**Four-wheel training robot with gripper**

**Who and why**
- Public vocational schools buy it by tender to train teams for a robotics contest: find a ball, pick it up, carry it, drop it in a tray.
- Trainees strip and rebuild it every term with hand tools.

**What it must do**
- Handle one pool ball, 57.15 mm and 170 g.
- Standing still, pick it off the floor straight ahead and up to 40° to either side.
- Drop it ahead over a rim 90 mm high; floor to full height in 8 s.
- Drive at 0.4 m/s or more until the pack is flat, turn on the spot, and roll over mat edges 8 mm high.
- Carry a webcam that looks from 20° above level to 60° below.
- Run 1 hour on a charge; the pack is changed without tools.

**Limits**
- With the gripper straight ahead: 550 long, 300 wide, 460 mm high.
- 5.5 kg without the ball.
- Dry indoor halls.

**Safety**
- A finger caught by the raising gear meets at most 150 N.
- One stop button, pressed from above, cuts all motion and leaves the controller on. Releasing it starts nothing.

**Must fit**
- The contest's controller: 142 x 106 x 25 mm, four M3 threads at 130 x 84 mm, two 34-way ports on a long side, USB, 6 to 16 V.
- The schools' building set: an 8 mm hole ringed by eight M3 holes on a 16 mm circle, repeated every 60 mm.

**Volume and cost**
- 100 a year.
- Middle price: tenders compare it, but repairs count too.

**Our shop and suppliers**
- Printing, turning, milling, welding, sawing, sheet cutting and bending, woodwork and electronics assembly; outside firms for moulding, casting, extrusion, plating and anodising.

**Design reasoning**

## What ball, hall and trainees ask

The robot weighs about 4.5 kg, 46 N with the ball. The worst wheel may carry half of that, 23 N. At a grip of 0.8 it is scrubbed sideways with 18 N in a turn. The raised parts with the ball weigh about 8 N.

## Main choices

| Choice | Option | Result |
|---|---|---|
| Drive | Steered front axle | With 180 mm wheelbase and 35° lock, the radius is 180/tan 35° = 257 mm: no turn on the spot |
| | Mecanum wheels | Rollers at 45° leave a forward grip of 0.8 x 0.71 = 0.57; an 8 mm mat edge needs 0.62 |
| | **Four driven plain wheels, skid steering** | Turns on the spot; each wheel pulls itself up an edge |
| Frame | Folded sheet tub | Light, but can't be rearranged |
| | 20 mm slotted profile | The building set's holes span 19.4 mm: 0.3 mm left at each edge |
| | **30 mm square tube, bolted** | 5.3 mm left at each edge |
| Raising | Servo at an arm's shoulder | Holds 0.45 N m all the time; rated 0.35 |
| | Belt on a 12 mm pulley | 8 N x 6 mm = 48 mN m to hold; drops when the stop cuts power |
| | Trapezoidal screw | Holds itself, but friction of 0.1 to 0.2 changes thrust by half at the same current |
| | **Ball screw, 4 mm lead** | 5 mN m to hold, and current limits thrust |
| Grip | Two friction pads | 2.8 N each at 52 mm: 0.29 N m on the servo for as long as it carries |
| | **Cage that reaches under the ball** | About 0.05 N m |

## Wheels and their motors

Tyres of 106 x 53 mm stand outside a 160 mm chassis, 272 mm over all. A driven wheel climbs 8 mm if its grip exceeds tan 32° = 0.62. With 23 N on it, that takes 23 N x 28 mm = 0.64 N m. Scrubbing takes at most 0.8 x 23 N x 53 mm = 0.98 N m. The 37 mm gearmotors give 0.5 N m rated and 1.25 peak.

Each motor hangs from a bent steel bracket. Scrub and wheel load together bend it by about 2.4 N m at its first flange screws. The 21.2 x 2 mm that their holes leave has 14.1 mm³, so it sees 170 MPa of steel's 235. At 1.5 mm it would see 300. Each turn repeats the load, so fatigue at the holes is still to be worked out.

## A frame to take apart

The rails have 2 mm walls. Bolts cross them inside sleeves that bear on the far wall, so tightening can't crush the tube. Uprights and cross members have 4 mm walls, because they hold threads: eight turns of M3 instead of four. The hole pattern joins the frame and takes the building set.

## The mast

Two uprights carry a size 9 profile guide each, 130 mm apart, with the screw between them. The runners are 28.9 mm long and travel 100, so they stay on 145 mm guides. The left guide lies in a close groove; the right groove is 1 mm wide of its guide, which is tightened after the carriage has set it.

The screw hangs from a bearing in the top beam and floats in the lower one, so heat and tolerance can't jam it. The motor could lift at 32 mm/s, but a hand would then meet about 200 N, 50 more than allowed. A locked part of the controller's program, out of reach of the trainees' programs, therefore holds the lift at 14 mm/s, or 210 rpm, over its whole travel, and stops it if the encoder falls silent. Pushing 40 N takes 40 x 4/(2π x 0.9) = 28 mN m; the motor is rated at 60. A current limit of 0.36 A holds thrust to an estimated 35 to 55 N. Over the last 20 mm at each end a flag breaks a light beam, and from there the controller counts the lift's height. Fixed rubber rings end the travel.

The carriage is one bent 3 mm sheet: plate, servo shelf and two gussets. Its weakest section, 33 x 3 mm at the bend, sees about 0.74 N m/49.5 mm³ = 15 MPa as it carries the ball.

## Arm, cage and camera

- **Swing:** a vertical axis, so gravity asks no torque. The arm's inertia is about 0.005 kg m², and the servo's rated 0.35 N m is ample: 0.35/0.005 = 70 rad/s² brings it to full speed in 0.09 s. Its bearings see 0.45 N m of bending, for which it has no rating.
- **Jaws:** one servo drives one jaw, and module 2 gear sectors turn the other. Stall puts 1 N m/14 mm = 71 N on a tooth. Four tiers stand on 15 mm posts. The two middle ones enclose the ball's sides; the lowest reach to 14.7 mm from its axis, 24.5 below its centre. As they close on a floor ball, they wedge it up 9 mm.
- **Tilt:** 0.09 kg at about 45 mm is 0.04 N m, against 0.35 rated.

All three use the same standard servo, so a school stocks one spare; for the grip it needs a longer lead with another plug.

## Pack, stop and leads

The 11.1 V, 2.6 Ah pack holds 29 Wh; at 22 W that is 1.3 h. With everything stalled the robot draws 4 x 1.9 + 0.36 + 4.6 + 0.9 = 13.5 A, through a 15 A fuse. The pack lifts over a lip and slides out rearward after its strap and plug are undone.

The stop button opens a relay that only the start button closes. The controller has its own branch. Moving servo leads hang in loops from a slit eye on the camera arm, so they come out with their plugs on.

## Pieces

One hundred a year pays for no moulds, so pieces are cut, bent, turned or printed.

| Pieces | Material | Process |
|---|---|---|
| Rails, cross members, uprights, beam | Aluminium 6063-T6 tube | Saw, drill or mill, anodise |
| Corner, beam end and nut brackets | 6063-T6 angle | Saw, drill, anodise |
| Carriage, arm, gripper frame, jaw tiers, vane, tray, panel, flat plates | Aluminium 5052-H32 | Laser, bend where needed, anodise |
| Motor brackets, nut plates | Steel S235 | Laser, bend or tap, zinc |
| Hubs, pivot bushes | Brass C360 | Turn |
| Screw collar | Steel 11SMnPb30 | Turn, blacken |
| Horn spacer | Aluminium 6061-T6 | Turn, anodise |
| Lift motor mount, camera arm and bracket | PETG | Print |
| Deck | Acrylic | Laser |
| Two circuit boards | FR4 | Etch, solder |

The carriage's gussets run out to a point, which a bending die can't hold. They are cut with a lip, and the lip is milled away after bending. The motor mount is printed on its front face, so layers run round the bridge.

Bought: wheels, gearmotors, servos, guides, screw, bearings, coupling, webcam, modules, pack, switches and fasteners.

## Assembly and service

Cross members go on the belly plate, then the driver board and the fitted rails. Tray and lower bearing follow, then uprights, screw and beam, then lift motor. The carriage comes complete with arm and gripper; it sets the right guide, and the nut bracket is fixed to it last. Camera, deck, controller, interface board, wheel motors and wheels follow, and the pack goes in last. For service the belly plate comes off downward with the driver board once its plugs are undone and the wheel motors, which reach under its ends, are out. The deck comes off after the interface board and the controller, which covers two of its four screws.

## Check against the brief

- **Size:** met, about 475 x 272 x 411 mm of 550 x 300 x 460.
- **Mass:** about 4.5 kg estimated, of 5.5; to be weighed.
- **Ball and floor pick-up:** sized for 57.15 mm and 170 g; the wedging is to be tested.
- **40° to either side:** met, 45° at any height and opening.
- **90 mm rim:** met with a level arm, whose lowest stud end rises to 105 mm; sag from the servo's play is to be tested.
- **8 s:** met, 100/14 = 7.1 s.
- **0.4 m/s:** met, 0.56 at 11.1 V and about 0.46 at 9 V.
- **Turn on the spot:** met on torque, 0.98 N m against a peak of 1.25. That is above the rated 0.5, so the motors' heat in long turns is to be tested.
- **Mat edges:** to be tested, with the gripper raised. At its lowest a stud clears the floor by only 5.5 mm.
- **Camera:** met, 30° up and 75° down, where 20° and 60° are asked.
- **1 hour, pack without tools:** met by the sum above; run time to be tested.
- **Finger force:** met by estimate. I estimate about 100 N at 10 mm/s, which would need 100/10 = 10 s for the travel, and about 200 N at the motor's 32 mm/s. Between the two, the lift's steady 14 mm/s gives 100 + 100 x 4/22 = 118 N of the 150 allowed. It rests on the controller's program; the force on a finger and on a hand is to be tested before release, midway and at both ends.
- **Stop:** met by the circuit, and the button faces up. Without power only gear drag holds the lift, jaws and camera; that is to be tested. If the lift sinks, its motor needs a brake.
- **Controller:** met; the deck's screws for it lie at 130 x 84 mm, both ports and USB have their leads, and the pack's 9 to 12.6 V is within 6 to 16. **Building set:** met on rails and uprights, every 60 mm, though the frame's own bolts take some of the holes and their sleeves widen others.
- **Rebuilding by hand:** frame, lift and gripper come apart with keys and spanners; how the threads wear is to be tested.
- **Dry halls:** met; motors and servos have no seals.
- **Volume:** met, no piece needs a mould. **Price:** not costed; parts and hours must be added up before a tender.

Weak spots still open:

- Past 45° of swing, only the controller keeps the lift at its top. Jaws driven down onto a tyre would load the swing servo with 63 N x 127 mm = 8 N m. Fixed stops on the carriage must end the swing at 45°; they aren't in the model yet.
- No maker rates that servo for bending, and a tray's rim under the jaws would load it like the tyre. The arm needs a bearing of its own, sized for that.
- A ball let go at 90° lands on the front tyre. The same stops would prevent it.

design.py (build123d, millimetres) builds the pieces and their assembly, and ends with product, the parts list, where each made piece names the folder of its shop programs. Its other words: bodies: what moves as one, the first standing still; joins: how the copies of a body hold; joints: a tree, each at 0 in the pose drawn; after: joints that move first; holds_by: the pair that keeps a setting, or hand, or load; loose: taken away before the rest moves; stops: copies that meet at the end of a range; couples: gears, screws, belts and cables; rolls: how it runs on the floor; cables: drawn only; order: each copy with the way it comes from, and how far; show: about six seconds of the product at work; along: threaded on before the wire is fixed; yearly: how many are made in a year; spec: the ratings, loads, sizes and flows of such a product; drives: what moves each axis; tools: tool points with their payload; unit: two parts of one bought reducer or screw. Part 1 of 4:

FILE: design.py
"""Four-wheel training robot with a lift mast, a swinging arm, a ball gripper and a tilting webcam.

x points to the rear, y to the robot's right, z up; the side rails begin at x = 0.
"""
import math

from build123d import *


# ---- Tube frame
TUBE = 30
WALL = 2
TAPPED_WALL = 4  # uprights and cross members take their screws in their own walls
TUBE_R = 2
RAIL_L = 210
WIDTH = 160
UPRIGHT_L = 150
AXLE_Z = 53
RAIL_Z = 102
MAST_X = 45
ROSE_PITCH = 60  # the hole rosettes repeat along the side rails and uprights
ROSE_BORE = 8
ROSE_R = 8
CLEAR = 3.4  # clearance hole for M3
M3 = 3
M4 = 4
HALF = TUBE / 2
RAIL_Y = WIDTH / 2 - HALF
INNER_Y = WIDTH / 2 - TUBE
RAIL_TOP = RAIL_Z + HALF
RAIL_BOTTOM = RAIL_Z - HALF
BEAM_Z = RAIL_TOP + UPRIGHT_L + HALF
BEAM_TOP = BEAM_Z + HALF
ROSE_X = [HALF + k * ROSE_PITCH for k in range(4)]
ROSE_DIAG = ROSE_R * math.cos(math.radians(45))
CROSS_X = (MAST_X, RAIL_L - MAST_X)
CROSS_ROSE = INNER_Y - HALF
SIDES = (-1, 1)

# ---- Brackets and plates of the frame
SHEET = 2
BEND_R = 2
CORNER_W = 28
END_LEGS = (60, 25)  # the long leg reaches under the foot of the lift motor's mount
END_T = 4
END_W = 25.5
LINK_W = 26
BRACE_W = 24
BRACE_TIP = 5
NUT_PLATE = (TUBE, TUBE - 2 * WALL - 0.4)  # it lies between a rail's walls, flush with its mouth
NUT_PLATE_T = 3
SLEEVE = (5, 3.2, TUBE - WALL)  # it goes in from outside with its bolt, through one wall, and bears on the other
SLEEVE_HOLE = 5.2
HEAD_HOLE = 6  # lets a deck post's screw and its key through the rail's floor
NAME_PLATE = (158, 26, 1.5)
BELLY_X = (24, 180)
BELLY_W = 94
BELLY_SLOT = (66.5, 9, 40)  # x, width, length of the way for the front motors' leads
GROMMET = (0.8, 1.5)  # its wall and its lips

# ---- 37 mm gearmotor with encoder
GEARBOX_D = 37
GEARBOX_L = 24
CAN_D = 34.5
CAN_L = 30.8
CAP_D = 35
CAP_L = 14.5
CAP_WALL = 1.2
CAP_NOTCH = 6  # the lead leaves this far behind the can
CAP_GAP = (9, 9)  # wide and deep; it is open at the rim, so the cap goes on over the plugged lead
MOTOR_OFFSET = 7
MOTOR_RING = 31
MOTOR_BOSS = (12, 6)
SHAFT_D = 6
SHAFT_L = 21
SHAFT_FLAT = 2.5  # from the axis
FLAT_L = 12
BOSS_HOLE = 12.5
MOTOR_HOLES = [(MOTOR_RING / 2 * math.cos(math.radians(a)), MOTOR_OFFSET + MOTOR_RING / 2 * math.sin(math.radians(a))) for a in range(30, 360, 60)]
MOTOR_SCREWS = [p for p in MOTOR_HOLES if abs(p[0]) > 1]

# ---- Wheels
MOTOR_Y = WIDTH / 2 - SHEET
BRACKET_W = 28
BRACKET_D = 40
HUB_START = 7.5  # from the gearbox
HUB_L = 24
HUB_HEX = 12  # the 12 mm hexagon of model-car rims
HUB_HEX_L = 7
HUB_D = 11.8
HUB_BORE_L = 14.5
HUB_SET = 7.5  # set screw from the hub's inner end
TYRE_R = AXLE_Z
TYRE_W = 53
TREAD = 2
TREAD_ROWS = 20
RIM_R = 28
RIM_HALF = 20
RIM_WEB = 4
WHEELS = {"front left wheel": (ROSE_X[0], -1), "front right wheel": (ROSE_X[0], 1), "rear left wheel": (ROSE_X[3], -1), "rear right wheel": (ROSE_X[3], 1)}

# ---- Lift: size 9 miniature guides and a 12 x 4 ball screw
LIFT_RANGE = (-76, 24)  # at its lowest the jaws close under a ball on the floor
GUIDE_Z = (119, 264)
GUIDE_W = 9
GUIDE_H = 6.5
GUIDE_SEAT = 3  # under the counterbores
GROOVE = 0.5  # depth of the guides' milled seats
GROOVE_W = (GUIDE_W + 0.05, GUIDE_W + 1)  # the left guide is located; the right one floats until it is set from the left
GUIDE_X = MAST_X - HALF + GROOVE
GUIDE_HOLES = [129 + 20 * k for k in range(7)]
BLOCK_Z = 225
BLOCK_W = 20
BLOCK_H = 10
BLOCK_GAP = 2
BLOCK_L = 18.9
BLOCK_CAP = 3.8
BLOCK_WIPER = 1.2
BLOCK_HOLES = (10, 15)
BLOCK_THREAD = 3
SCREW_D = 12
SCREW_LEAD = 4
JOURNAL_D = 8
BEARING_D = 16  # flanged ball bearing F688
BEARING_W = 5
BEARING_SEAT = BEARING_D - 0.01  # M7
LEAD_IN = 0.3
BEARING_FLANGE = (18, 1.1)
ANVIL_WAY = 13  # under the lower bearing: a sleeve backs its inner ring while the screw is pushed in
SCREW_FLOAT = 0.5
SCREW_BOTTOM = RAIL_TOP + BEARING_FLANGE[1] + SCREW_FLOAT
THRUST_WASHER = (15, 8.4, 1.6)  # ISO 7092, M8, of PTFE: under the top beam it takes the thrust when the lift pushes down
THRUST_PLAY = 0.3  # set with the collar
SCREW_TOP = BEAM_Z - HALF - THRUST_PLAY - THRUST_WASHER[2]
BEAM_PASS = 9  # for the screw's end, in the beam's lower wall
SCREW_END = 316
NUT_Z = 203
NUT_D = 21
NUT_L = 30
NUT_FLANGE = (38, 24, 6)
NUT_HOLES = [(i * 7.25, j * 12.5) for i in SIDES for j in SIDES]
NUT_BRACKET = (45, 4, 38)  # leg, thickness, width
NUT_BRACKET_Z = NUT_Z - NUT_BRACKET[1]
BUFFER_Z = RAIL_TOP + BEARING_FLANGE[1]
BUFFER = (18, 14, NUT_BRACKET_Z + LIFT_RANGE[0] - BUFFER_Z)  # outside, bore, high: it stands on the lower bearing's flange, clear of the screw
TOP_BUFFER_Z = NUT_Z + NUT_L + LIFT_RANGE[1]
TOP_BUFFER = (22, 16, BEAM_Z - HALF - TOP_BUFFER_Z)  # under the top beam, round the thrust washer
NUT_BRACKET_SCREWS = [(j * 12, z) for j in SIDES for z in (214, 236)]
COLLAR_D = 16
COLLAR_L = 7.5
COLLAR_NOSE = (10.4, 0.6)  # bears on the inner ring only
COUPLING = (19, 25)
COUPLING_Z = 306
COUPLING_SET = 4  # set screws from the ends
MOUNT_TOP = 342
MOUNT_T = 5
MOUNT_HALF = 22
MOUNT_L = 28
MOUNT_TAIL = 27
MOUNT_FOOT = (38, 4)
MOUNT_BOLT_Y = 31
BARRIER_X = 50  # light barriers inside the left upright
BARRIER_Z = (153, 239)
END_ZONE = 20  # over this much at each end of the lift a beam is broken, and from there the controller counts its height
BARRIER_HOLES = (7, 20)  # apart, and from the beam of light
VANE_T = 1.5
VANE_SCREWS = [(61, -7), (61, -15)]

# ---- Carriage
CARRIAGE_T = 3
CARRIAGE_BEND = 4
PLATE_X = GUIDE_X - BLOCK_H  # the carriage's rear face
BLOCK_WASHER = (7, 3.2, 0.5)  # ISO 7089, M3: keeps a screw's tip off the floor of the block's thread
SPARE_HOLES = [(y, BLOCK_Z) for y in (29, 46)]  # in the right half of the bar
BAR_H = 20
TAB = (40, 243)
SHELF_Z = 158
CARRIAGE_Z = SHELF_Z - CARRIAGE_T  # its underside
SHELF_HALF = 23.5
SHELF_FRONT = -62
GUSSET_SLOPE = 19
GUSSET_TIP = CARRIAGE_T + 0.3  # height at the front edge, where they run out into the shelf
GUSSET_GAP = 0.4  # to the stem
STEM_FLARE = 12  # where it runs into the bar
CORNER_RELIEF = 2  # the flanges keep this far from each other's bends

# ---- Standard servo, 25-tooth spline
SERVO_L = 40.4
SERVO_W = 20
SERVO_EARS = 54.5
SERVO_EAR_T = 2.5
SERVO_UP = 10
SERVO_DOWN = 26.7
SERVO_MID = -10.1  # middle of the case from the output
SERVO_COLLAR = 11.6
SERVO_SPLINE = (5.9, 15.4)
SERVO_WINDOW = (41, 20.6)
SERVO_HOLES = [(SERVO_MID + i * 24.75, j * 5) for i in SIDES for j in SIDES]
SERVO_LEAD = (SERVO_L / 2 + SERVO_MID, 0, 4 - SERVO_DOWN)
SERVO_RELIEF = (2.5, 4, 3.2)  # the lead's rubber sleeve: long, wide, high
EAR_HOLE = 4.2
EYELET = (6.5, 0.4)  # its flange; its tube takes the screw's force off the ear
HORN_FACE = 17
HORN_D = 20
HORN_HUB = 9
HORN_T = 2
HORN_R = 7
HORN_PILOT = 6.5

# ---- Arm and gripper
SWING_X = -42
SWING_SERVO_Z = SHELF_Z + SERVO_EAR_T
SPACER_D = 24
SPACER_L = 8  # from the horn down to the arm
SPACER_RECESS = (HORN_D + 0.1, 1.5)  # centres it on the horn
FLOAT_HOLE = 3.6  # for the screws of a part that a pilot centres
ARM_TOP = SWING_SERVO_Z - HORN_FACE - SPACER_L
ARM_W = 25
ARM_T = 4
ARM_BEND = 5
ARM_DROP = 30
SWING = 2.5
SWING_MOST = 90  # from straight ahead
SWING_FREE = 45  # so far the jaws clear tyres and rails at every height and opening
SWING_GRIP = 35  # beyond that, the lift is at its top and the jaws open this far at most
JAW_X = -117
MODULE = 2
TEETH = 14
BACKLASH = 0.3
JAW_Y = MODULE * TEETH / 2
FRAME_BACK = 15  # behind the jaws' pivots
FRAME_FRONT = 10.5
FRAME_Y = (-32, 28)
FRAME_H = 44
FRAME_STUDS = [(j * 7, ARM_TOP - 19) for j in SIDES]
FRAME_SLOT = 6.4  # lets the servo's spline in
FRAME_PILOT = HORN_HUB + 0.1  # the horn's hub runs in it, which sets the gears' centres
SERVO_POST = 10
JAW_SERVO_Z = ARM_TOP - FRAME_H + SHEET + SERVO_POST + SERVO_EAR_T
POST_L = 15
TIER_Z = [JAW_SERVO_Z - HORN_FACE - SHEET + k * (POST_L + SHEET) for k in range(4)]
TIER_GAP = TIER_Z[3] - ARM_TOP  # between the frame and the tiers above and below it
LOW_PLAY = 0.15  # on each side of the idler tier, which keeps the gears level
TOP_PLAY = 0.8  # the top tiers float, whatever the posts and the bends add up to
BUSH_D = 7
BUSH_BORE = 3.1
PIVOT_HOLE = 4.5
PIVOT_D = 4.4
BALL_D = 57.15  # pool ball
BALL_AHEAD = 52
GRIP_R = math.sqrt((BALL_D / 2) ** 2 - (POST_L / 2) ** 2)  # the ball is caught between two tiers
TIER_R = 49.5
TIER_W = 10
TIER_EYE = 12.5
TIER_NECK = 17
TIER_CENTRE = (-BALL_AHEAD, TIER_R - TIER_W / 2 - GRIP_R + JAW_Y)  # from the left jaw's pivot
POST_ANGLES = (-36, 5.5, 47)
TIER_TIP = (58, 1.5)  # angle and radius of the point
GRIP_RANGE = (0, 60)  # shut, the jaws cage the ball and need not press on it
BALL_AT = (JAW_X - BALL_AHEAD, 0, TIER_Z[1] + SHEET + POST_L / 2)
CRADLE = math.sqrt((BALL_D / 2) ** 2 - (BALL_AT[2] - TIER_Z[0] - SHEET) ** 2)  # the lowest tiers reach under the ball and carry it

# ---- Camera
TILT_X = -23
TILT_Z = 326
TILT = 20
TILT_MOST = (30, 75)  # up and down from level
CAMERA_ARM_T = 6
CAMERA_ARM_H = 30
CAMERA_ARM_NOSE = -31
CAMERA_ARM_SCREWS = (MAST_X - 7, MAST_X + 7)
LEAD_EYE = (24, 34.5, 317)
LEAD_SLIT = 1.6  # in the eye's outer end: the leads slip in edgewise with their plugs on
LEAD_NOTCH = (5, 15)  # wide, and its end from the tilt axis: the servo's lead passes with the case
BRACKET_Y = MOUNT_HALF - HORN_FACE  # the camera bracket's far side, on the horn
BRACKET_WIDE = 20
BRACKET_R = 9.5  # its round top, about the tilt axis
BRACKET_NOSE = (-27.5, -1)  # its front, and its top there
BRACKET_BLEND = 9  # from the round top down to the nose
BRACKET_EDGE = 1
BRACKET_BEVEL = 3  # along both ends of its underside
TILT_HORN_TURN = 45  # two of the horn's holes lie level, under the axis
KNUCKLE_AT = (-23, -5)  # the bolt through the webcam's knuckle, in place of the pin of its desk clip
KNUCKLE = (6, 8)  # wide and high; its square end lies on the floor of the fork
FORK_FLARE = (1.5, 0.5)  # long, and wider on each side
WEBCAM = (79, 26, 21)  # wide, high, deep
WEBCAM_AT = (-48, -1, -16)  # middle of its face

# ---- Deck and electronics
DECK_X = (68, 254)
DECK_W = 150
DECK_T = 3
DECK_POST = 30
DECK_Z = RAIL_TOP + DECK_POST
DECK_TOP = DECK_Z + DECK_T
DECK_NOTCH = (112, 8, 70)  # its end, middle and width; it is open in front, so the deck comes off past the leads
DECK_POSTS = [(x, s * y) for x, y in ((ROSE_X[1], RAIL_Y - ROSE_R), (ROSE_X[3] + ROSE_R, RAIL_Y)) for s in SIDES]
CONTROLLER = (106, 142, 23)
CONTROLLER_X = 177
CONTROLLER_FEET = 2
CONTROLLER_SCREWS = [(x, s * RAIL_Y) for x in (ROSE_X[2], 2 * CONTROLLER_X - ROSE_X[2]) for s in SIDES]  # reached through the rails' bores, and behind the rails
PORT_Z = DECK_TOP + 14
USB_X = 217
USB_D = 3.5
FERRITE_Y = -111
LID_Z = DECK_TOP + CONTROLLER_FEET + CONTROLLER[2]
TIE = (2.5, 1)  # wide and thick
TIE_MOUNT = (12.5, 6, 3.2)  # self-adhesive: its pad, its bridge, and its height
HANK_AT = (179, -61, LID_Z + TIE_MOUNT[2] + USB_D / 2)  # the webcam's spare lead, in three strands on the controller's lid
HANK_PITCH = USB_D + 0.3
HANK_TIES = 36  # apart
POWER_Y = -45
PCB_T = 1.6
TIGHT = 0.04  # plugs and caps are held by friction
BOARD = (170, 125)
BOARD_X = 164
BOARD_POST = 45
BOARD_Z = DECK_TOP + BOARD_POST
BOARD_TOP = BOARD_Z + PCB_T
BOARD_POSTS = [(BOARD_X + i * 80, j * 57.5) for i in SIDES for j in SIDES]
BOARD_HOLE = 3.2
HEADERS = [(234, s * 29) for s in SIDES]  # 2 x 17 box headers at 2.54 mm
HEADER = (8.9, 50.8, 9)
RIBBON = (43.2, 0.9)
BUCK_AT = (167, -11)  # for swing and tilt
GRIP_BUCK_AT = (105, 16)
PROCESSOR_AT = (175, 41)
GYRO_AT = (199, 1)
MODULE_LIFT = 10
BUCK_LIFT = 4
MODULE_T = 1.4
PUSH_SWITCH_AT = (187, -42)
JACK_AT = (194, -55)
JACK_AXIS = 6.5
SERVO_PLUGS = [(143 + 4 * k, 56) for k in range(2)]  # swing and tilt; the grip has a supply of its own, and a keyed socket
SERVO_PIN = 8.5
SERVO_PLUG_TOP = 16.8
XH_PITCH = 2.5  # JST XH sockets
DRIVER = (70, 88)
DRIVER_X = 108
DRIVER_POST = 10
DRIVER_Z = RAIL_BOTTOM + DRIVER_POST
DRIVER_TOP = DRIVER_Z + PCB_T
DRIVER_POSTS = [(DRIVER_X + i * 31, j * 40) for i in SIDES for j in SIDES]
# sockets that have a lead in them: x, y, turn from the x axis, ways
BOARD_SOCKETS = {"ribbon A": (92, -52, 90, 6), "ribbon B": (114, -52, 90, 6), "ribbon C": (210, 46, 90, 10), "power": (88, 22, 90, 7), "lower barrier": (88, -14, 90, 3), "upper barrier": (88, -28, 90, 3),
                 "grip": (134, 54, 90, 4)}
DRIVER_SOCKETS = {"front left": (77.5, -25, 90, 6), "lift": (77.5, 0, 90, 6), "front right": (77.5, 25, 90, 6), "rear left": (108, -39.5, 0, 6), "rear right": (108, 39.5, 0, 6),
                  "ribbon A": (98, -24, 90, 6), "ribbon B": (98, -5, 90, 6), "ribbon C": (98, 19, 90, 10), "power": (109, 0, 90, 7), "panel": (127, 39.5, 0, 4)}
BATTERY_SOCKET = (127, -38.5)  # XT30
XT30 = (10.2, 5.2, 10.7, 8)  # long, wide, height of the male half and of the female half above it
XT30_PINS = [(s * 2.5, 0) for s in SIDES]
XT30_PIN = (2, 5.5)  # across, and the depth of its shroud
SPARE_SOCKETS = [(218, 46, 90, 10), (208, -47, 90, 10), (216, -47, 90, 10)] + [(163 + 7.5 * k, y, 90, 3) for k in range(3) for y in (-44, -56)] + [(139 + 7.5 * k, -56, 90, 3) for k in range(3)] + [(163 + 11 * k, 57.5, 0, 3) for k in range(4)]
BATTERY = (70, 56, 20)  # three 18650 cells
BATTERY_X = 175  # it is lifted over the tray's lip and drawn out at the rear, to be charged off the robot
PACK_PLUG_AT = (234, -15, 133)  # parts the pack from the robot
TRAY_T = 1.5
TRAY_L = BATTERY[0] + 1 + 2 * TRAY_T
TRAY_LIP = 7
TRAY_EARS = 92
FUSE_AT = (BATTERY_X + TRAY_L / 2, -45, 132)  # in a tab of the tray's rear lip
FUSE_TAB = (18, 8)  # wide, and its foot
FUSE_TAGS = 35  # behind the tab's face
STRAP_X = 193
STRAP = (20, 1)
PANEL_X = (95, 157)  # on the right rail, between the tyres and inside their track; its switches face up
PANEL_Y = 126
PANEL_T = 2.5  # also its bend radius
PANEL_Z = 128
PANEL_FOOT = RAIL_BOTTOM + TUBE_R
PANEL_CORNER = 16
PANEL_BOLTS = [ROSE_X[2] + i * ROSE_R for i in SIDES]
STOP_AT, START_AT, ROCKER_AT = (143, 109), (117, 115), (110, 97)
STOP_TRAVEL = 4
START_TRAVEL = 1.5

X, Y, Z = Vector(1, 0, 0), Vector(0, 1, 0), Vector(0, 0, 1)
LOW = (Align.CENTER, Align.CENTER, Align.MIN)
HIGH = (Align.CENTER, Align.CENTER, Align.MAX)


# ======== Sketches that several pieces share

def polar(radius, degrees):
    return radius * math.cos(math.radians(degrees)), radius * math.sin(math.radians(degrees))


def rosette(points, hole=CLEAR, turn=0):
    """An 8 mm bore ringed by eight screw holes, at each point."""
    with BuildSketch() as sketch:
        with Locations(*points):
            Circle(ROSE_BORE / 2)
            with PolarLocations(ROSE_R, 8, turn):
                Circle(hole / 2)
    return sketch.sketch


def holes(points, d=CLEAR):
    with BuildSketch() as sketch:
        with Locations(*points):
            Circle(d / 2)
    return sketch.sketch


def angle_section(a, b, t, radius=0):
    """Legs a along x and b along y, the outer corner at the origin; with a radius, it is bent from sheet."""
    with BuildSketch() as sketch:
        Polygon((0, 0), (a, 0), (a, t), (t, t), (t, b), (0, b), align=None)
        if radius:
            fillet(sketch.vertices().sort_by_distance((0, 0))[0], radius + t)
            fillet(sketch.vertices().sort_by_distance((t, t))[0], radius)
    return sketch.sketch


def channel_section(web, legs, t, radius):
    """A bent U: its web lies on the x axis, its legs rise along y."""
    with BuildSketch() as sketch:
        Rectangle(web, legs, align=(Align.CENTER, Align.MIN))
        fillet(sketch.vertices().group_by(Axis.Y)[0], radius + t)
        with Locations((0, t + legs)):
            RectangleRounded(web - 2 * t, 2 * legs, radius, mode=Mode.SUBTRACT)
    return sketch.sketch


def servo_seat():
    """Window and ear holes of a standard servo, about its output."""
    with BuildSketch() as sketch:
        with Locations((SERVO_MID, 0)):
            Rectangle(*SERVO_WINDOW)
        with Locations(*SERVO_HOLES):
            Circle(CLEAR / 2)
    return sketch.sketch


def horn_holes(turn=0):
    return [polar(HORN_R, turn + k * 90) for k in range(4)]


def horn_seat():
    with BuildSketch() as sketch:
        Circle(HORN_PILOT / 2)
        with PolarLocations(HORN_R, 4):
            Circle(CLEAR / 2)
    return sketch.sketch


def tube_section(wall=WALL):
    with BuildSketch() as sketch:
        RectangleRounded(TUBE, TUBE, TUBE_R)
        Rectangle(TUBE - 2 * wall, TUBE - 2 * wall, mode=Mode.SUBTRACT)
    return sketch.sketch


# ======== Frame: the tubes lie along x, about their middle

# A rail's outer wall lies toward -y; turned end for end, it serves on the right.
OUTER_SLEEVES = [(x + i * ROSE_R - RAIL_L / 2, 0) for x in (ROSE_X[0], ROSE_X[3]) for i in SIDES]
INNER_SLEEVES = [(x + i * ROSE_R - RAIL_L / 2, 0) for x in ROSE_X[1:3] for i in SIDES]
POST_WAYS = sorted((i * (x - RAIL_L / 2), RAIL_Y - y) for x, y in DECK_POSTS if y > 0 for i in SIDES)


def make_side_rail():
    spots = [(x - RAIL_L / 2, 0) for x in ROSE_X]
    with BuildPart() as rail:
        extrude(Plane.YZ * tube_section(), RAIL_L / 2, both=True)
        extrude(rosette(spots), TUBE, both=True, mode=Mode.SUBTRACT)
        extrude(Plane.XZ * rosette(spots), TUBE, both=True, mode=Mode.SUBTRACT)
        extrude(Plane.XZ * holes(OUTER_SLEEVES, SLEEVE_HOLE), TUBE, mode=Mode.SUBTRACT)
        extrude(Plane.XZ * holes(INNER_SLEEVES, SLEEVE_HOLE), -TUBE, mode=Mode.SUBTRACT)
        extrude(holes(POST_WAYS, HEAD_HOLE), -TUBE, mode=Mode.SUBTRACT)
    return rail.part


def make_cross_member():
    """The rosettes at its ends are tapped."""
    spots = [(s * CROSS_ROSE, 0) for s in SIDES]
    with BuildPart() as member:
        extrude(Plane.YZ * tube_section(TAPPED_WALL), INNER_Y, both=True)
        extrude(rosette(spots, M3), TUBE, both=True, mode=Mode.SUBTRACT)
        extrude(Plane.XZ * rosette(spots, M3), TUBE, both=True, mode=Mode.SUBTRACT)
        extrude(Plane.XZ * rosette([(0, 0)]), TUBE, both=True, mode=Mode.SUBTRACT)
        with Locations((0, 0, HALF)):
            CounterSinkHole(BEARING_SEAT / 2, BEARING_SEAT / 2 + LEAD_IN, HALF, 90)
            Hole(ANVIL_WAY / 2)
    return member.part


UPRIGHT_MID = RAIL_TOP + UPRIGHT_L / 2
UPRIGHT_ROSES = [(s * ROSE_PITCH, 0) for s in SIDES]
UPRIGHT_GUIDE = [(z - UPRIGHT_MID, 0) for z in GUIDE_HOLES]
BARRIER_SCREWS = [(BARRIER_X + i * BARRIER_HOLES[0] / 2, z - j * BARRIER_HOLES[1]) for z, j in zip(BARRIER_Z, SIDES) for i in SIDES]
UPRIGHT_BARRIER = [(z - UPRIGHT_MID, x - MAST_X) for x, z in BARRIER_SCREWS]


def make_upright():
    """The rosettes at its ends are tapped. On the left its narrow groove faces forward, on the right its wide one."""
    with BuildPart() as upright:
        extrude(Plane.YZ * tube_section(TAPPED_WALL), UPRIGHT_L / 2, both=True)
        extrude(rosette(UPRIGHT_ROSES, M3), TUBE, both=True, mode=Mode.SUBTRACT)
        extrude(rosette([(0, 0)]), TUBE, both=True, mode=Mode.SUBTRACT)
        for s, wide in zip(SIDES, GROOVE_W):
            with Locations((0, s * HALF, 0)):
                Box(UPRIGHT_L, 2 * GROOVE, wide, mode=Mode.SUBTRACT)
        extrude(Plane.XZ * holes(UPRIGHT_GUIDE, M3), TUBE, both=True, mode=Mode.SUBTRACT)
        extrude(holes(UPRIGHT_BARRIER, M3), TUBE, mode=Mode.SUBTRACT)  # for the light barriers
    return upright.part


BEAM_BOLTS = [(j * MOUNT_BOLT_Y, i * ROSE_R) for j in SIDES for i in SIDES]


def make_top_beam():
    spots = [(s * RAIL_Y, 0) for s in SIDES]
    with BuildPart() as beam:
        extrude(Plane.YZ * tube_section(), WIDTH / 2, both=True)
        extrude(rosette(spots), TUBE, both=True, mode=Mode.SUBTRACT)
        extrude(Plane.XZ * rosette(spots), TUBE, both=True, mode=Mode.SUBTRACT)
        extrude(holes(BEAM_BOLTS), TUBE, mode=Mode.SUBTRACT)
        with Locations((0, 0, HALF)):
            CounterSinkHole(BEARING_SEAT / 2, BEARING_SEAT / 2 + LEAD_IN, HALF, 90)
            Hole(BEAM_PASS / 2)
    return beam.part


ON_X_LEG = Plane((0, 0, 0), x_dir=X, z_dir=Y)  # sketch x runs out along the leg
ON_Y_LEG = Plane((0, 0, 0), x_dir=Y, z_dir=X)


def make_corner_bracket():
    with BuildPart() as bracket:
        extrude(angle_section(TUBE, TUBE, SHEET), CORNER_W / 2, both=True)
        for leg in (ON_X_LEG, ON_Y_LEG):
            extrude(leg * rosette([(HALF, 0)]), SHEET, mode=Mode.SUBTRACT)
    return bracket.part


END_ROSES = (HALF, HALF - WALL)
END_MOUNT = [(WIDTH / 2 - MOUNT_BOLT_Y, i * ROSE_R) for i in SIDES]


def end_holes(centre):
    """Clear holes and tapped holes of one leg; the hole that would run into the other leg is left out."""
    ring = [(centre + x, y) for x, y in (polar(ROSE_R, a) for a in range(0, 360, 45))]
    return [p for p in ring[::2] if p[0] > END_T + CLEAR / 2], ring[1::2]


def make_beam_end_bracket():
    with BuildPart() as bracket:
        extrude(angle_section(*END_LEGS, END_T), END_W / 2, both=True)
        for leg, centre in zip((ON_X_LEG, ON_Y_LEG), END_ROSES):
            clear, tapped = end_holes(centre)
            for sketch in (holes([(centre, 0)], ROSE_BORE), holes(clear), holes(tapped, M3)):
                extrude(leg * sketch, END_T, mode=Mode.SUBTRACT)
        extrude(ON_X_LEG * holes(END_MOUNT, M3), END_T, mode=Mode.SUBTRACT)
    return bracket.part


def make_link_plate():
    with BuildPart() as plate:
        with BuildSketch():
            SlotCenterToCenter(TUBE, LINK_W)
            add(rosette([(-HALF, 0), (HALF, 0)]), mode=Mode.SUBTRACT)
        extrude(amount=SHEET)
    return plate.part


BRACE_SPAN = math.hypot(TUBE, TUBE)  # between its two screws


def make_brace():
    reach = BRACE_SPAN / 2 + BRACE_TIP
    with BuildPart() as brace:
        with BuildSketch() as outline:
            Rectangle(2 * reach, BRACE_W)
            chamfer(outline.vertices(), BRACE_W / 4)
            fillet(outline.vertices(), 2)
            add(rosette([(s * (BRACE_SPAN / 2 - ROSE_R), 0) for s in SIDES]), mode=Mode.SUBTRACT)
        extrude(amount=SHEET)
    return brace.part


def make_nut_plate():
    with BuildPart() as plate:
        with BuildSketch():
            RectangleRounded(*NUT_PLATE, 2)
            add(rosette([(0, 0)], M3), mode=Mode.SUBTRACT)
        extrude(amount=NUT_PLATE_T)
    return plate.part


def make_tube_sleeve():  # keeps a bolt from crushing the rail
    outside, bore, length = SLEEVE
    with BuildPart() as sleeve:
        Cylinder(outside / 2, length, align=HIGH)
        chamfer(sleeve.edges().filter_by(GeomType.CIRCLE), 0.2)
        Cylinder(bore / 2, length, align=HIGH, mode=Mode.SUBTRACT)
    return sleeve.part


def make_name_plate():
    with BuildPart() as plate:
        with BuildSketch():
            RectangleRounded(*NAME_PLATE[:2], 1)
        extrude(amount=NAME_PLATE[2])
    return plate.part


FOOT_BOLTS = [(CROSS_X[0] + i * ROSE_DIAG, s * (CROSS_ROSE - ROSE_DIAG)) for s in SIDES for i in SIDES]
TRAY_BOLTS = [(CROSS_X[1] + i * ROSE_DIAG, s * (CROSS_ROSE + ROSE_DIAG)) for s in SIDES for i in SIDES]


def make_belly_plate():
    with BuildPart() as plate:
        with BuildSketch():
            with Locations((sum(BELLY_X) / 2, 0)):
                RectangleRounded(BELLY_X[1] - BELLY_X[0], BELLY_W, 3)
            add(holes(FOOT_BOLTS + TRAY_BOLTS + DRIVER_POSTS), mode=Mode.SUBTRACT)
            add(holes([(MAST_X, 0)], ANVIL_WAY), mode=Mode.SUBTRACT)
            with Locations((BELLY_SLOT[0], 0)):
                SlotOverall(BELLY_SLOT[2], BELLY_SLOT[1], rotation=90, mode=Mode.SUBTRACT)
            with Locations((DRIVER_X, 0)), GridLocations(12, 0, 4, 1):  # air for the bridges
                SlotOverall(56, 5, rotation=90, mode=Mode.SUBTRACT)
        extrude(amount=SHEET)
    return plate.part


def make_edge_grommet():
    """It lines the belly plate's slot; the plate's underside is z = 0."""
    (_, wide, long), (wall, lip) = BELLY_SLOT, GROMMET
    with BuildPart() as grommet:
        with BuildSketch(Plane.XY.offset(-wall), Plane.XY.offset(SHEET)):
            SlotOverall(long + 2 * lip, wide + 2 * lip, rotation=90)
        extrude(amount=wall)
        with BuildSketch():
            SlotOverall(long, wide, rotation=90)
        extrude(amount=SHEET)
        with BuildSketch():
            SlotOverall(long - 2 * wall, wide - 2 * wall, rotation=90)
        extrude(amount=2 * SHEET, both=True, mode=Mode.SUBTRACT)
    return grommet.part


# ======== Wheel drive: z runs outward along the shaft from the gearbox's face, y is up

def make_motor_bracket():
    top = RAIL_BOTTOM - AXLE_Z
    with BuildPart() as bracket:
        section = Plane((0, top, SHEET), x_dir=-Y, z_dir=X)
        extrude(section * angle_section(top - MOTOR_OFFSET, TUBE - 1, SHEET, BEND_R), BRACKET_W / 2, both=True)
        with Locations((0, MOTOR_OFFSET, 0)):
            Cylinder(BRACKET_D / 2, SHEET, align=LOW)
        extrude(holes(MOTOR_SCREWS), SHEET, mode=Mode.SUBTRACT)
        Cylinder(BOSS_HOLE / 2, SHEET, align=LOW, mode=Mode.SUBTRACT)
        with BuildSketch(Plane((0, top, SHEET - HALF), x_dir=X, z_dir=-Y)):
            Circle(ROSE_BORE / 2)
            with PolarLocations(ROSE_R, 4, 45):
                Circle(CLEAR / 2)
        extrude(amount=SHEET, mode=Mode.SUBTRACT)
    return bracket.part


def make_gearmotor():
    with BuildPart() as motor:
        with Locations((0, MOTOR_OFFSET, 0)):
            Cylinder(GEARBOX_D / 2, GEARBOX_L, align=HIGH)
            chamfer(motor.edges().filter_by(GeomType.CIRCLE), 0.5)
            with Locations((0, 0, -GEARBOX_L)):
                Cylinder(CAN_D / 2 - 1, 1, align=HIGH)
            with Locations((0, 0, -GEARBOX_L - 0.6)):
                Cylinder(CAN_D / 2, CAN_L - 0.6, align=HIGH)
            with Locations((0, 0, -GEARBOX_L - CAN_L)), PolarLocations(CAN_D / 2, 4, 25):  # crimps that hold the can's end plate
                Box(1, 3, 1.5, align=LOW, mode=Mode.SUBTRACT)
        extrude(holes(MOTOR_HOLES, M3), -4, mode=Mode.SUBTRACT)
        Cylinder(MOTOR_BOSS[0] / 2, MOTOR_BOSS[1], align=LOW)
        Cylinder(SHAFT_D / 2 + 0.03, 2 * MOTOR_BOSS[1], mode=Mode.SUBTRACT)
    return motor.part


def make_gearmotor_shaft():
    with BuildPart() as shaft:
        with Locations((0, 0, 0.1 - MOTOR_BOSS[1])):
            Cylinder(SHAFT_D / 2 - 0.01, SHAFT_L + MOTOR_BOSS[1] - 0.1, align=LOW)
        chamfer(shaft.edges().group_by(Axis.Z)[-1], 0.4)
        with Locations((0, -SHAFT_FLAT, SHAFT_L)):
            Box(SHAFT_D, SHAFT_D, FLAT_L, align=(Align.CENTER, Align.MAX, Align.MAX), mode=Mode.SUBTRACT)
    return shaft.part


def make_encoder():
    """Board, magnet and socket on the can's end, which is z = 0; the lead leaves along x."""
    with BuildPart() as encoder:
        Cylinder(5, 2.5, align=HIGH)
        with Locations((0, 0, -2.5)):
            Cylinder(CAP_D / 2 - CAP_WALL + TIGHT / 2, PCB_T, align=HIGH)
            Cylinder(7, 8, align=HIGH)
            with Locations((10.5, 0, 0)):
                Box(6, 14, 7, align=HIGH)
    return encoder.part


def make_encoder_cap():
    with BuildPart() as cap:
        Cylinder(CAP_D / 2, CAP_L, align=HIGH)
        fillet(cap.edges().group_by(Axis.Z)[0], 0.8)
        Cylinder(CAP_D / 2 - CAP_WALL, CAP_L - CAP_WALL, align=HIGH, mode=Mode.SUBTRACT)
        with Locations((CAP_D / 2, 0, 0)):
            Box(8, *CAP_GAP, align=HIGH, mode=Mode.SUBTRACT)
    return cap.part


def make_wheel_hub():
    with BuildPart() as hub:
        Cylinder(HUB_D / 2, HUB_L - HUB_HEX_L, align=LOW)
        chamfer(hub.edges().group_by(Axis.Z)[0], 0.4)
        with BuildSketch(Plane.XY.offset(HUB_L)):
            RegularPolygon(HUB_HEX / 2, 6, major_radius=False)
        extrude(amount=-HUB_HEX_L)
        with BuildSketch(Plane.XZ):  # lead-ins for the rim and the shaft
            Polygon((HUB_HEX / 2 - 0.2, HUB_L), (HUB_HEX / 2 + 1.8, HUB_L), (HUB_HEX / 2 + 1.8, HUB_L - 2), align=None)
            Polygon((0, 0), (SHAFT_D / 2 + 0.4, 0), (SHAFT_D / 2, 0.4), (SHAFT_D / 2, HUB_BORE_L), (M4 / 2, HUB_BORE_L + 0.6), (M4 / 2, HUB_L), (0, HUB_L), align=None)
        revolve(axis=Axis.Z, mode=Mode.SUBTRACT)
        extrude(Plane.XZ * holes([(0, HUB_SET)], M4), HUB_D, mode=Mode.SUBTRACT)
    return hub.part


def tyre_section(crown, shoulder, side, *inward):
    """A closed section in radius and width, from the points of one half: arcs over crown and shoulder, then straights."""
    with BuildSketch(Plane.XZ) as sketch:
        with BuildLine():
            ThreePointArc((shoulder[0], -shoulder[1]), (crown, 0), shoulder)
            for s in SIDES:
                run = [(r, s * w) for r, w in (shoulder, *side, *inward)]
                for k in range(0, len(side), 2):
                    ThreePointArc(*run[k:k + 3])
                Polyline(*run[len(side):], (run[-1][0], 0))
        make_face()
    return sketch.sketch


def tyre_room():
    return tyre_section(TYRE_R - TREAD - 2.5, (46.4, 15), [(42.5, 21), (37, 24)], (33.5, 21.5), (32.5, 16), (RIM_R, 16))


def make_tyre():
    """A hollow balloon tyre about z, with staggered chevrons of three blocks a side."""
    half = TYRE_W / 2
    blocks = [(0, [(-9.5, 0.7), (2.5, 0.7), (9.5, 7.5), (-2.5, 7.5)]),
              (7.5, [(-8.5, 8.7), (3.5, 8.7), (8.5, 15.8), (-3.5, 15.8)]),
              (12, [(-6.5, 17), (5, 17), (6, 21.4), (5.5, 25.4), (-4.5, 25.4), (-4.8, 21.4), (1.5, 21), (1.3, 19.7), (-5.4, 19.9)])]
    with BuildPart() as tyre:
        lugs = []
        for s in SIDES:
            for lag, outline in blocks:
                with BuildSketch(Plane.YZ.offset(TYRE_R + 1), mode=Mode.PRIVATE) as lug:
                    Polygon(*[(t, s * w) for t, w in outline][::s], align=None)
                depth = 7 if outline[0][1] < 16 else 15
                lugs += [extrude(Rot(0, 0, lag + (k + s / 4) * 360 / TREAD_ROWS) * lug.sketch, -depth, mode=Mode.PRIVATE) for k in range(TREAD_ROWS)]
        add(lugs)
        revolve(tyre_section(TYRE_R, (50.4, 16.5), [(46.4, 22.6), (39.5, half)], (37, half)), Axis.Z, mode=Mode.INTERSECT)
        revolve(tyre_section(TYRE_R - TREAD, (48.6, 16), [(44.2, 22.6), (37, half), (32.8, 24.3), (30.7, RIM_HALF)], (RIM_R, RIM_HALF)), Axis.Z)
        revolve(tyre_room(), Axis.Z, mode=Mode.SUBTRACT)
    return tyre.part


def make_tyre_foam():
    with BuildPart() as foam:
        with BuildSketch(Plane.XZ):
            with Locations((RIM_R, 0)):
                Rectangle(18, 30, align=(Align.MIN, Align.CENTER))
        revolve(axis=Axis.Z)
    return foam.part


def make_rim():
    with BuildPart() as rim:
        Cylinder(RIM_R, 2 * RIM_HALF)
        with Locations(*[(0, 0, s * (RIM_HALF + 0.75)) for s in SIDES]):
            Cylinder(RIM_R + 2.5, 1.5)
        Cylinder(RIM_R - 1.5, 3 * RIM_HALF, mode=Mode.SUBTRACT)
        with BuildSketch():
            Circle(10)
            with PolarLocations(RIM_R / 2 + 2, 6):
                Rectangle(RIM_R - 6, 5)
        extrude(amount=RIM_WEB)
        Cylinder(9.5, HUB_HEX_L - 1.5, align=HIGH)
        with BuildSketch():
            RegularPolygon(HUB_HEX / 2 + 0.05, 6, major_radius=False)
        extrude(amount=-HUB_HEX_L, mode=Mode.SUBTRACT)
        Cylinder(2.15, 3 * RIM_WEB, mode=Mode.SUBTRACT)
        with Locations((0, 0, RIM_WEB)), PolarLocations(RIM_R - 5, 6):  # moulded bolt heads
            Cylinder(1.5, 1.5, align=LOW)
    return rim.part


# ======== Lift

def guide_section(play=0):
    w, waist, h = GUIDE_W / 2 + play, GUIDE_W / 2 - 0.8 + play, GUIDE_H
    with BuildSketch(Plane.YZ) as sketch:
        Polygon((0, 0), (w, 0), (w, 2.9), (waist, 3.8), (waist, 4.4), (w, 5.2), (w, h - 0.3 + play), (w - 0.3, h + play), (0, h + play), align=None)
        mirror(about=Plane.YZ)
    return sketch.sketch


def make_guide_rail():
    with BuildPart() as rail:
        extrude(guide_section(), GUIDE_Z[1] - GUIDE_Z[0], dir=X)
        with Locations(*[(z - GUIDE_Z[0], 0, GUIDE_H) for z in GUIDE_HOLES]):
            CounterBoreHole(1.75, 3, GUIDE_H - GUIDE_SEAT)
    return rail.part


BLOCK_SCREWS = [(i * BLOCK_HOLES[0] / 2, j * BLOCK_HOLES[1] / 2) for i in SIDES for j in SIDES]
WIPER_PINS = [(s * 4, 8.2) for s in SIDES]


def block_slice(length, inset):
    with BuildPart() as block:
        with Locations((0, 0, BLOCK_GAP)):
            Box(length, BLOCK_W - 2 * inset, BLOCK_H - BLOCK_GAP - inset, align=LOW)
        extrude(guide_section(0.05 + inset / 4), length, dir=X, both=True, mode=Mode.SUBTRACT)
    return block.part


def make_guide_block():
    with BuildPart() as block:
        add(block_slice(BLOCK_L, 0))
        extrude(Plane.XY.offset(BLOCK_H) * holes(BLOCK_SCREWS, M3), -BLOCK_THREAD, mode=Mode.SUBTRACT)
        extrude(Plane.YZ * holes(WIPER_PINS, 1.4), BLOCK_L, both=True, mode=Mode.SUBTRACT)
    return block.part


def make_guide_end_cap():
    with BuildPart() as cap:
        add(block_slice(BLOCK_CAP, 0.3))
        extrude(Plane.YZ * holes(WIPER_PINS, 1.4), BLOCK_CAP, both=True, mode=Mode.SUBTRACT)
    return cap.part


def make_guide_wiper():
    with BuildPart() as wiper:
        add(block_slice(BLOCK_WIPER, 0.6))
        extrude(Plane.YZ * holes(WIPER_PINS, 1.4 + TIGHT), -BLOCK_CAP - 4)  # its two screws
    return wiper.part


def make_ball_screw():
    """Its lower shoulder is z = 0; the ends are machined to order by its supplier."""
    length, end = SCREW_TOP - SCREW_BOTTOM, SCREW_END - SCREW_BOTTOM
    with BuildPart() as groove:
        path = Helix(SCREW_LEAD, SCREW_LEAD, SCREW_D / 2 + 0.3, mode=Mode.PRIVATE)
        with BuildSketch(Plane.XZ):
            with Locations((SCREW_D / 2 + 0.3, 0)):
                Circle(1.3)
        sweep(path=path, is_frenet=True)
    with BuildPart() as screw:
        Cylinder(SCREW_D / 2, length, align=LOW, rotation=(0, 0, 45))
        with Locations(*[(0, 0, 6 + k * SCREW_LEAD) for k in range(int((length - 10) / SCREW_LEAD))]):
            add(groove.part, mode=Mode.SUBTRACT)
        with Locations((0, 0, -7)):
            Cylinder(JOURNAL_D / 2, 7 + BEAM_TOP + BEARING_FLANGE[1] - SCREW_BOTTOM - 0.2, align=LOW)
            Cylinder(JOURNAL_D / 2 - 0.015, 7 + end, align=LOW)
        chamfer([screw.edges().filter_by(GeomType.CIRCLE).sort_by(Axis.Z)[k] for k in (0, -1)], 0.5)
        with Locations((0.5 - JOURNAL_D / 2, 0, end)):  # flat for the set screws
            Box(2, JOURNAL_D, SCREW_END - BEAM_TOP - 2, align=(Align.MAX, Align.CENTER, Align.MAX), mode=Mode.SUBTRACT)
    return screw.part


def make_ball_nut():
    with BuildPart() as nut:
        Cylinder(NUT_D / 2, NUT_L, align=LOW)
        chamfer(nut.edges().group_by(Axis.Z)[-1], 0.6)
        with BuildSketch():
            Circle(NUT_FLANGE[0] / 2)
            Rectangle(NUT_FLANGE[1], NUT_FLANGE[0], mode=Mode.INTERSECT)
            add(holes(NUT_HOLES), mode=Mode.SUBTRACT)
        extrude(amount=NUT_FLANGE[2])
        Cylinder(SCREW_D / 2 + 0.1, NUT_L, align=LOW, mode=Mode.SUBTRACT)
        with Locations((0, 0, NUT_L)):  # seat of the wiper
            Cylinder(SCREW_D / 2 + 1.5, 1, align=HIGH, mode=Mode.SUBTRACT)
        with BuildSketch(Plane.XZ.offset(NUT_D / 2 - 1.2)):  # return plug of the balls
            with Locations((0, NUT_L - 11)):
                SlotOverall(13, 6, rotation=90)
        extrude(amount=2, mode=Mode.SUBTRACT)
    return nut.part


def make_buffer_ring(outside, bore, high):
    """It is fast to the frame and doesn't turn with the screw, so the nut can't lock itself on it."""
    with BuildPart() as ring:
        Cylinder(outside / 2, high, align=LOW)
        Cylinder(bore / 2, high, align=LOW, mode=Mode.SUBTRACT)
    return ring.part


BEARING_INNER = 10.6  # across the inner ring


def make_bearing_outer():
    """The flange seats on z = 0."""
    outside, width, flange, shield = BEARING_D, BEARING_W, BEARING_FLANGE, 13.8
    with BuildPart() as ring:
        Cylinder(flange[0] / 2, flange[1], align=LOW)
        Cylinder(outside / 2, width - flange[1], align=HIGH)
        chamfer(ring.edges().group_by(Axis.Z)[0], 0.3)
        Cylinder(BEARING_INNER / 2 + 0.05, 2 * width, mode=Mode.SUBTRACT)
        with Locations(*[(0, 0, z) for z in (flange[1], flange[1] - width)]):  # sunk shields
            Cylinder(shield / 2, 0.6, mode=Mode.SUBTRACT)
    return ring.part


def make_bearing_inner():
    with BuildPart() as ring:
        with Locations((0, 0, BEARING_FLANGE[1])):
            Cylinder(BEARING_INNER / 2, BEARING_W, align=HIGH)
            Cylinder(JOURNAL_D / 2, BEARING_W, align=HIGH, mode=Mode.SUBTRACT)
    return ring.part


COLLAR_SET = (COLLAR_L + COLLAR_NOSE[1]) / 2


def make_screw_collar():
    bore, nose, r = JOURNAL_D / 2, COLLAR_NOSE[0] / 2, COLLAR_D / 2
    with BuildPart() as collar:
        with BuildSketch(Plane.XZ):
            Polygon((bore + 0.3, 0), (nose, 0), (nose + COLLAR_NOSE[1], COLLAR_NOSE[1]), (r - 0.3, COLLAR_NOSE[1]), (r, COLLAR_NOSE[1] + 0.3), (r, COLLAR_L), (bore, COLLAR_L), (bore, 0.3), align=None)
        revolve(axis=Axis.Z)
        extrude(Plane.YZ * holes([(0, COLLAR_SET)], M4), -r, mode=Mode.SUBTRACT)
    return collar.part


COUPLING_SETS = (COUPLING_SET, COUPLING[1] - COUPLING_SET)


def make_coupling():
    d, length = COUPLING
    with BuildPart() as coupling:
        Cylinder(d / 2, length, align=LOW)
        chamfer(coupling.edges().filter_by(GeomType.CIRCLE), 0.4)
        with Locations(*[(0, 0, length / 2 + 2 * k - 3) for k in range(4)]):  # the helical slit
            Cylinder(d / 2, 0.5, mode=Mode.SUBTRACT)
        with Locations((0, 0, length / 2)):
            Cylinder(5.5, 8)
        Cylinder(SHAFT_D / 2, length, align=LOW, mode=Mode.SUBTRACT)
        Cylinder(JOURNAL_D / 2, length / 2 + 2, align=LOW, mode=Mode.SUBTRACT)
        extrude(Plane.YZ * holes([(0, z) for z in COUPLING_SETS], M4), -d, mode=Mode.SUBTRACT)
    return coupling.part


def make_lift_motor_mount():
    """A bridge over the coupling; it stands on z = 0, about the screw."""
    high = MOUNT_TOP - BEAM_TOP
    with BuildPart() as mount:
        with BuildSketch(Plane.YZ):
            Rectangle(2 * MOUNT_HALF, high, align=(Align.CENTER, Align.MIN))
            Rectangle(2 * MOUNT_FOOT[0], MOUNT_FOOT[1], align=(Align.CENTER, Align.MIN))
            Rectangle(2 * (MOUNT_HALF - MOUNT_T), high - MOUNT_T, align=(Align.CENTER, Align.MIN), mode=Mode.SUBTRACT)
        extrude(amount=MOUNT_L / 2, both=True)
        with Locations((0, 0, high)):
            Box(MOUNT_TAIL, 2 * MOUNT_HALF, MOUNT_T, align=(Align.MIN, Align.CENTER, Align.MAX))
            Hole(BOSS_HOLE / 2 + 0.1, MOUNT_T)
            with Locations(*[(y, x) for x, y in MOTOR_SCREWS]):
                Hole(CLEAR / 2, MOUNT_T)
        extrude(holes([(x, y) for y, x in BEAM_BOLTS]), MOUNT_FOOT[1], mode=Mode.SUBTRACT)
        extrude(Plane.XZ * holes([(x - MAST_X, TILT_Z - BEAM_TOP) for x in CAMERA_ARM_SCREWS], M3 + 1), -MOUNT_HALF, mode=Mode.SUBTRACT)
    return mount.part


NUT_BRACKET_BORE = (MAST_X - PLATE_X, 13)
NUT_BRACKET_FLOOR = [(MAST_X - PLATE_X + x, y) for x, y in NUT_HOLES] + [(x - PLATE_X, y) for x, y in VANE_SCREWS]
NUT_BRACKET_WALL = [(z - NUT_BRACKET_Z, y) for y, z in NUT_BRACKET_SCREWS]


def make_nut_bracket():
    leg, t, wide = NUT_BRACKET
    with BuildPart() as bracket:
        extrude(angle_section(leg, leg, t), wide / 2, both=True)
        extrude(ON_X_LEG * holes([(NUT_BRACKET_BORE[0], 0)], NUT_BRACKET_BORE[1]), t, mode=Mode.SUBTRACT)
        extrude(ON_X_LEG * holes(NUT_BRACKET_FLOOR, M3), t, mode=Mode.SUBTRACT)
        extrude(ON_Y_LEG * holes(NUT_BRACKET_WALL, M3), t, mode=Mode.SUBTRACT)
    return bracket.part


def make_vane():
    """Its flag covers a beam of light wherever the lift closes a gap on a buffer; the origin is on the screw's axis, under its foot."""
    x = BARRIER_X - MAST_X - VANE_T / 2
    low, high = BARRIER_Z[0] - LIFT_RANGE[0] - END_ZONE - NUT_Z, BARRIER_Z[1] - LIFT_RANGE[1] + END_ZONE - NUT_Z
    with BuildPart() as vane:
        extrude(Plane((x, -22, 0), x_dir=X, z_dir=-Y) * angle_section(20.5 - x, high, VANE_T, VANE_T), 10)
        with Locations((x, -22, low)):
            Box(VANE_T, 21, high - low, align=(Align.MIN, Align.MAX, Align.MIN))
        with Locations((12.5, -3, 0)):
            Box(8, 25, VANE_T, align=(Align.MIN, Align.MAX, Align.MIN))
        extrude(holes([(a - MAST_X, b) for a, b in VANE_SCREWS]), VANE_T, mode=Mode.SUBTRACT)
    return vane.part

def make_light_barrier():
    """It stands on z = 0; its slot runs along y, and its screws lie toward +y."""
    with BuildPart() as barrier:
        Box(13.6, 6.2, 15.4, align=LOW)
        Box(13.6, BARRIER_HOLES[1] + 4, 3, align=(Align.CENTER, Align.MIN, Align.MIN))
        with Locations((0, 0, 15.4)):
            Box(5, 7, 10, align=HIGH, mode=Mode.SUBTRACT)
        extrude(holes([(i * BARRIER_HOLES[0] / 2, BARRIER_HOLES[1]) for i in SIDES]), 3, mode=Mode.SUBTRACT)
    return barrier.part


CARRIAGE_BLOCKS = [(s * RAIL_Y + y, BLOCK_Z + z) for s in SIDES for z, y in BLOCK_SCREWS]
CARRIAGE_HOLES = [(y, z - CARRIAGE_Z) for y, z in CARRIAGE_BLOCKS + NUT_BRACKET_SCREWS + SPARE_HOLES]


def make_carriage(lip=GUSSET_TIP):
    """One sheet: the servo's shelf, with two pointed gussets and the T-shaped plate bent up from it. The origin is in the underside and the rear face.

    While it is bent, the gussets end in a lip of that height, which lies on the die.
    """
    bend, front, back = CARRIAGE_BEND + CARRIAGE_T, SHELF_FRONT - PLATE_X, -CARRIAGE_T - GUSSET_GAP
    slope, neck, clear = math.tan(math.radians(GUSSET_SLOPE)), SHELF_HALF - bend, bend + CORNER_RELIEF
    root = GUSSET_TIP + slope * (back - front)
    low, high, top, wide = BLOCK_Z - BAR_H / 2 - CARRIAGE_Z, BLOCK_Z + BAR_H / 2 + 1 - CARRIAGE_Z, TAB[1] - CARRIAGE_Z, RAIL_Y + BLOCK_W / 2 + 2
    with BuildPart() as carriage:
        extrude(Plane.YZ.offset(front) * channel_section(2 * SHELF_HALF, root, CARRIAGE_T, CARRIAGE_BEND), -bend - front)
        with BuildSketch(*[Plane.XZ.offset(s * (SHELF_HALF - CARRIAGE_T / 2)) for s in SIDES]):  # past their bends the gussets run on to the stem
            Polygon((-bend, bend), (back, clear), (back, root), (-bend, root), align=None)
        extrude(amount=CARRIAGE_T / 2, both=True)
        with BuildSketch(Plane.XZ):
            Polygon((front, GUSSET_TIP), (back, root), (front, root), align=None)
            with Locations((front, lip)):
                Rectangle(-front, root, align=Align.MIN, mode=Mode.INTERSECT)
        extrude(amount=SHELF_HALF, both=True, mode=Mode.SUBTRACT)
        extrude(Plane((0, 0, 0), x_dir=-X, z_dir=Y) * angle_section(clear, clear, CARRIAGE_T, CARRIAGE_BEND), neck, both=True)
        with BuildSketch(Plane.YZ) as plate:
            half = [(neck, bend), (SHELF_HALF, clear), (SHELF_HALF, low - STEM_FLARE), (SHELF_HALF + STEM_FLARE, low), (wide, low), (wide, high), (TAB[0] / 2, high), (TAB[0] / 2, top)]
            Polygon(*half, *[(-y, z) for y, z in half[::-1]], align=None)
            fillet(plate.vertices().group_by(Axis.Y)[-1], 4)
            fillet([v for v in plate.vertices() if abs(v.X) > wide - 1], 1.5)
        extrude(amount=-CARRIAGE_T)
        extrude(Plane.YZ * holes(CARRIAGE_HOLES), -CARRIAGE_T, mode=Mode.SUBTRACT)
        extrude(Pos(SWING_X - PLATE_X, 0) * Rot(0, 0, 180) * servo_seat(), CARRIAGE_T, mode=Mode.SUBTRACT)
    return carriage.part


# ======== Servo: the ears' underside is z = 0, the output points up z, the lead leaves along x

def make_servo():
    with BuildPart() as case:
        with BuildSketch(Plane.XY.offset(-SERVO_DOWN)):
            with Locations((SERVO_MID, 0)):
                RectangleRounded(SERVO_L, SERVO_W, 1.2)
        extrude(amount=SERVO_DOWN + SERVO_UP)
        for z in (-3, 7 - SERVO_DOWN):  # seams between lid, middle and floor
            with BuildSketch(Plane.XY.offset(z)):
                with Locations((SERVO_MID, 0)):
                    Rectangle(SERVO_L + 1, SERVO_W + 1)
                    RectangleRounded(SERVO_L - 0.5, SERVO_W - 0.5, 1, mode=Mode.SUBTRACT)
            extrude(amount=0.3, mode=Mode.SUBTRACT)
        with BuildSketch():
            with Locations((SERVO_MID, 0)):
                RectangleRounded(SERVO_EARS, SERVO_W - 1, 1.6)
            add(holes(SERVO_HOLES, EAR_HOLE), mode=Mode.SUBTRACT)
        extrude(amount=SERVO_EAR_T)
        with BuildSketch(Plane.XY.offset(SERVO_UP)):
            Circle(6.5)
            with Locations((-8, 0)):
                Circle(5)
        extrude(amount=SERVO_COLLAR - SERVO_UP)
        with Locations((0, 0, SERVO_COLLAR)):
            Hole(SERVO_SPLINE[0] / 2 + 0.03, 6)
        extrude(Plane.XY.offset(-SERVO_DOWN) * holes(CASE_SCREWS, 3.6), 1.2, mode=Mode.SUBTRACT)
        with BuildSketch(Plane(SERVO_LEAD, x_dir=Y, z_dir=X)):
            RectangleRounded(*SERVO_RELIEF[1:], 1)
        extrude(amount=SERVO_RELIEF[0])
    return case.part


def make_servo_eyelet():
    with BuildPart() as eyelet:
        Cylinder(EYELET[0] / 2, EYELET[1], align=LOW)
        Cylinder(EAR_HOLE / 2 - 0.05, SERVO_EAR_T, align=HIGH)
        Cylinder(CLEAR / 2, 2 * SERVO_EAR_T, mode=Mode.SUBTRACT)
    return eyelet.part


CASE_SCREWS = [(SERVO_MID + i * 17.5, j * 7.5) for i in SIDES for j in SIDES]


def make_servo_case_screw():
    """The head of one of the four screws that close the case, sunk in its floor."""
    with BuildPart() as head:
        Cylinder(1.7, 1.2, align=HIGH)
        Box(2.2, 0.5, 1.2, mode=Mode.SUBTRACT)
        Box(0.5, 2.2, 1.2, mode=Mode.SUBTRACT)
    return head.part


def make_servo_output():
    with BuildPart() as output:
        with Locations((0, 0, SERVO_SPLINE[1])):
            Cylinder(SERVO_SPLINE[0] / 2, SERVO_SPLINE[1] - SERVO_COLLAR + 5.9, align=HIGH)
        with Locations((0, 0, SERVO_SPLINE[1])):
            with PolarLocations(SERVO_SPLINE[0] / 2, 25):
                Box(0.5, 0.36, 3.4, align=HIGH, mode=Mode.SUBTRACT)
            Hole(M3 / 2, 6)
    return output.part


def make_servo_horn():
    with BuildPart() as horn:
        with Locations((0, 0, HORN_FACE)):
            Cylinder(HORN_D / 2, HORN_T, align=HIGH)
            Cylinder(HORN_HUB / 2, HORN_FACE - SERVO_COLLAR - 0.5, align=HIGH)
            Hole(BOARD_HOLE / 2)
            with PolarLocations(HORN_R, 4):
                Hole(M3 / 2, HORN_T)
        with Locations((0, 0, SERVO_SPLINE[1])):
            Cylinder(SERVO_SPLINE[0] / 2, 4, align=HIGH, mode=Mode.SUBTRACT)
            with PolarLocations(SERVO_SPLINE[0] / 2, 25):
                Box(0.44, 0.32, 3.3, align=HIGH)
    return horn.part


# ======== Arm and gripper

def make_horn_spacer():
    """Between the swing's horn and the arm; its bore clears the head of the horn's screw."""
    across, deep = SPACER_RECESS
    with BuildPart() as spacer:
        Cylinder(SPACER_D / 2, SPACER_L + deep, align=LOW)
        with Locations((0, 0, SPACER_L + deep)):
            Hole(across / 2, deep)
        chamfer(spacer.edges().group_by(Axis.Z)[-1].sort_by(SortBy.RADIUS)[0], LEAD_IN)
        extrude(horn_seat(), SPACER_L, mode=Mode.SUBTRACT)
    return spacer.part


def make_arm():
    """The origin is on the swing axis, in the top face."""
    nose = JAW_X + FRAME_BACK - SWING_X
    with BuildPart() as arm:
        extrude(Plane((nose, 0, 0), x_dir=X, z_dir=Y) * angle_section(-nose, ARM_DROP, ARM_T, ARM_BEND), ARM_W / 2, both=True)
        Cylinder(ARM_W / 2, ARM_T, align=HIGH)
        fillet(arm.edges().filter_by(Axis.X).group_by(Axis.Z)[0], 3)
        extrude(holes(horn_holes()), -ARM_T, mode=Mode.SUBTRACT)
        extrude(Plane.YZ.offset(nose) * holes([(y, z - ARM_TOP) for y, z in FRAME_STUDS]), ARM_T, mode=Mode.SUBTRACT)
    return arm.part


JAW_SERVO_POSTS = [(-y, -JAW_Y - x) for x, y in SERVO_HOLES]


def make_gripper_frame(pilot=FRAME_PILOT):
    """A C round the jaw servo; the origin is between the jaws' pivots, in the top face."""
    with BuildPart() as frame:
        section = Plane((FRAME_BACK, FRAME_Y[1], -FRAME_H / 2), x_dir=Z, z_dir=-Y)
        extrude(section * channel_section(FRAME_H, FRAME_BACK + FRAME_FRONT, SHEET, BEND_R), FRAME_Y[1] - FRAME_Y[0])
        fillet(frame.edges().filter_by(Axis.Z).group_by(Axis.X)[0], 3)
        extrude(holes([(0, s * JAW_Y) for s in SIDES], M3), -SHEET, mode=Mode.SUBTRACT)
        extrude(Plane.YZ.offset(FRAME_BACK) * holes([(y, z - ARM_TOP) for y, z in FRAME_STUDS], M3), -SHEET, mode=Mode.SUBTRACT)
        with BuildSketch(Plane.XY.offset(-FRAME_H)):
            add(holes(JAW_SERVO_POSTS, FLOAT_HOLE))
            add(holes([(0, -JAW_Y)], pilot))
            add(holes([(0, JAW_Y)], M3))
            with Locations((-FRAME_FRONT, -JAW_Y)):
                SlotCenterToCenter(2 * FRAME_FRONT, FRAME_SLOT)
        extrude(amount=SHEET, mode=Mode.SUBTRACT)
    return frame.part


def bush_lengths(play):
    """Of a pivot bush's collar, and over all."""
    return TIER_GAP - play, TIER_GAP + SHEET + play
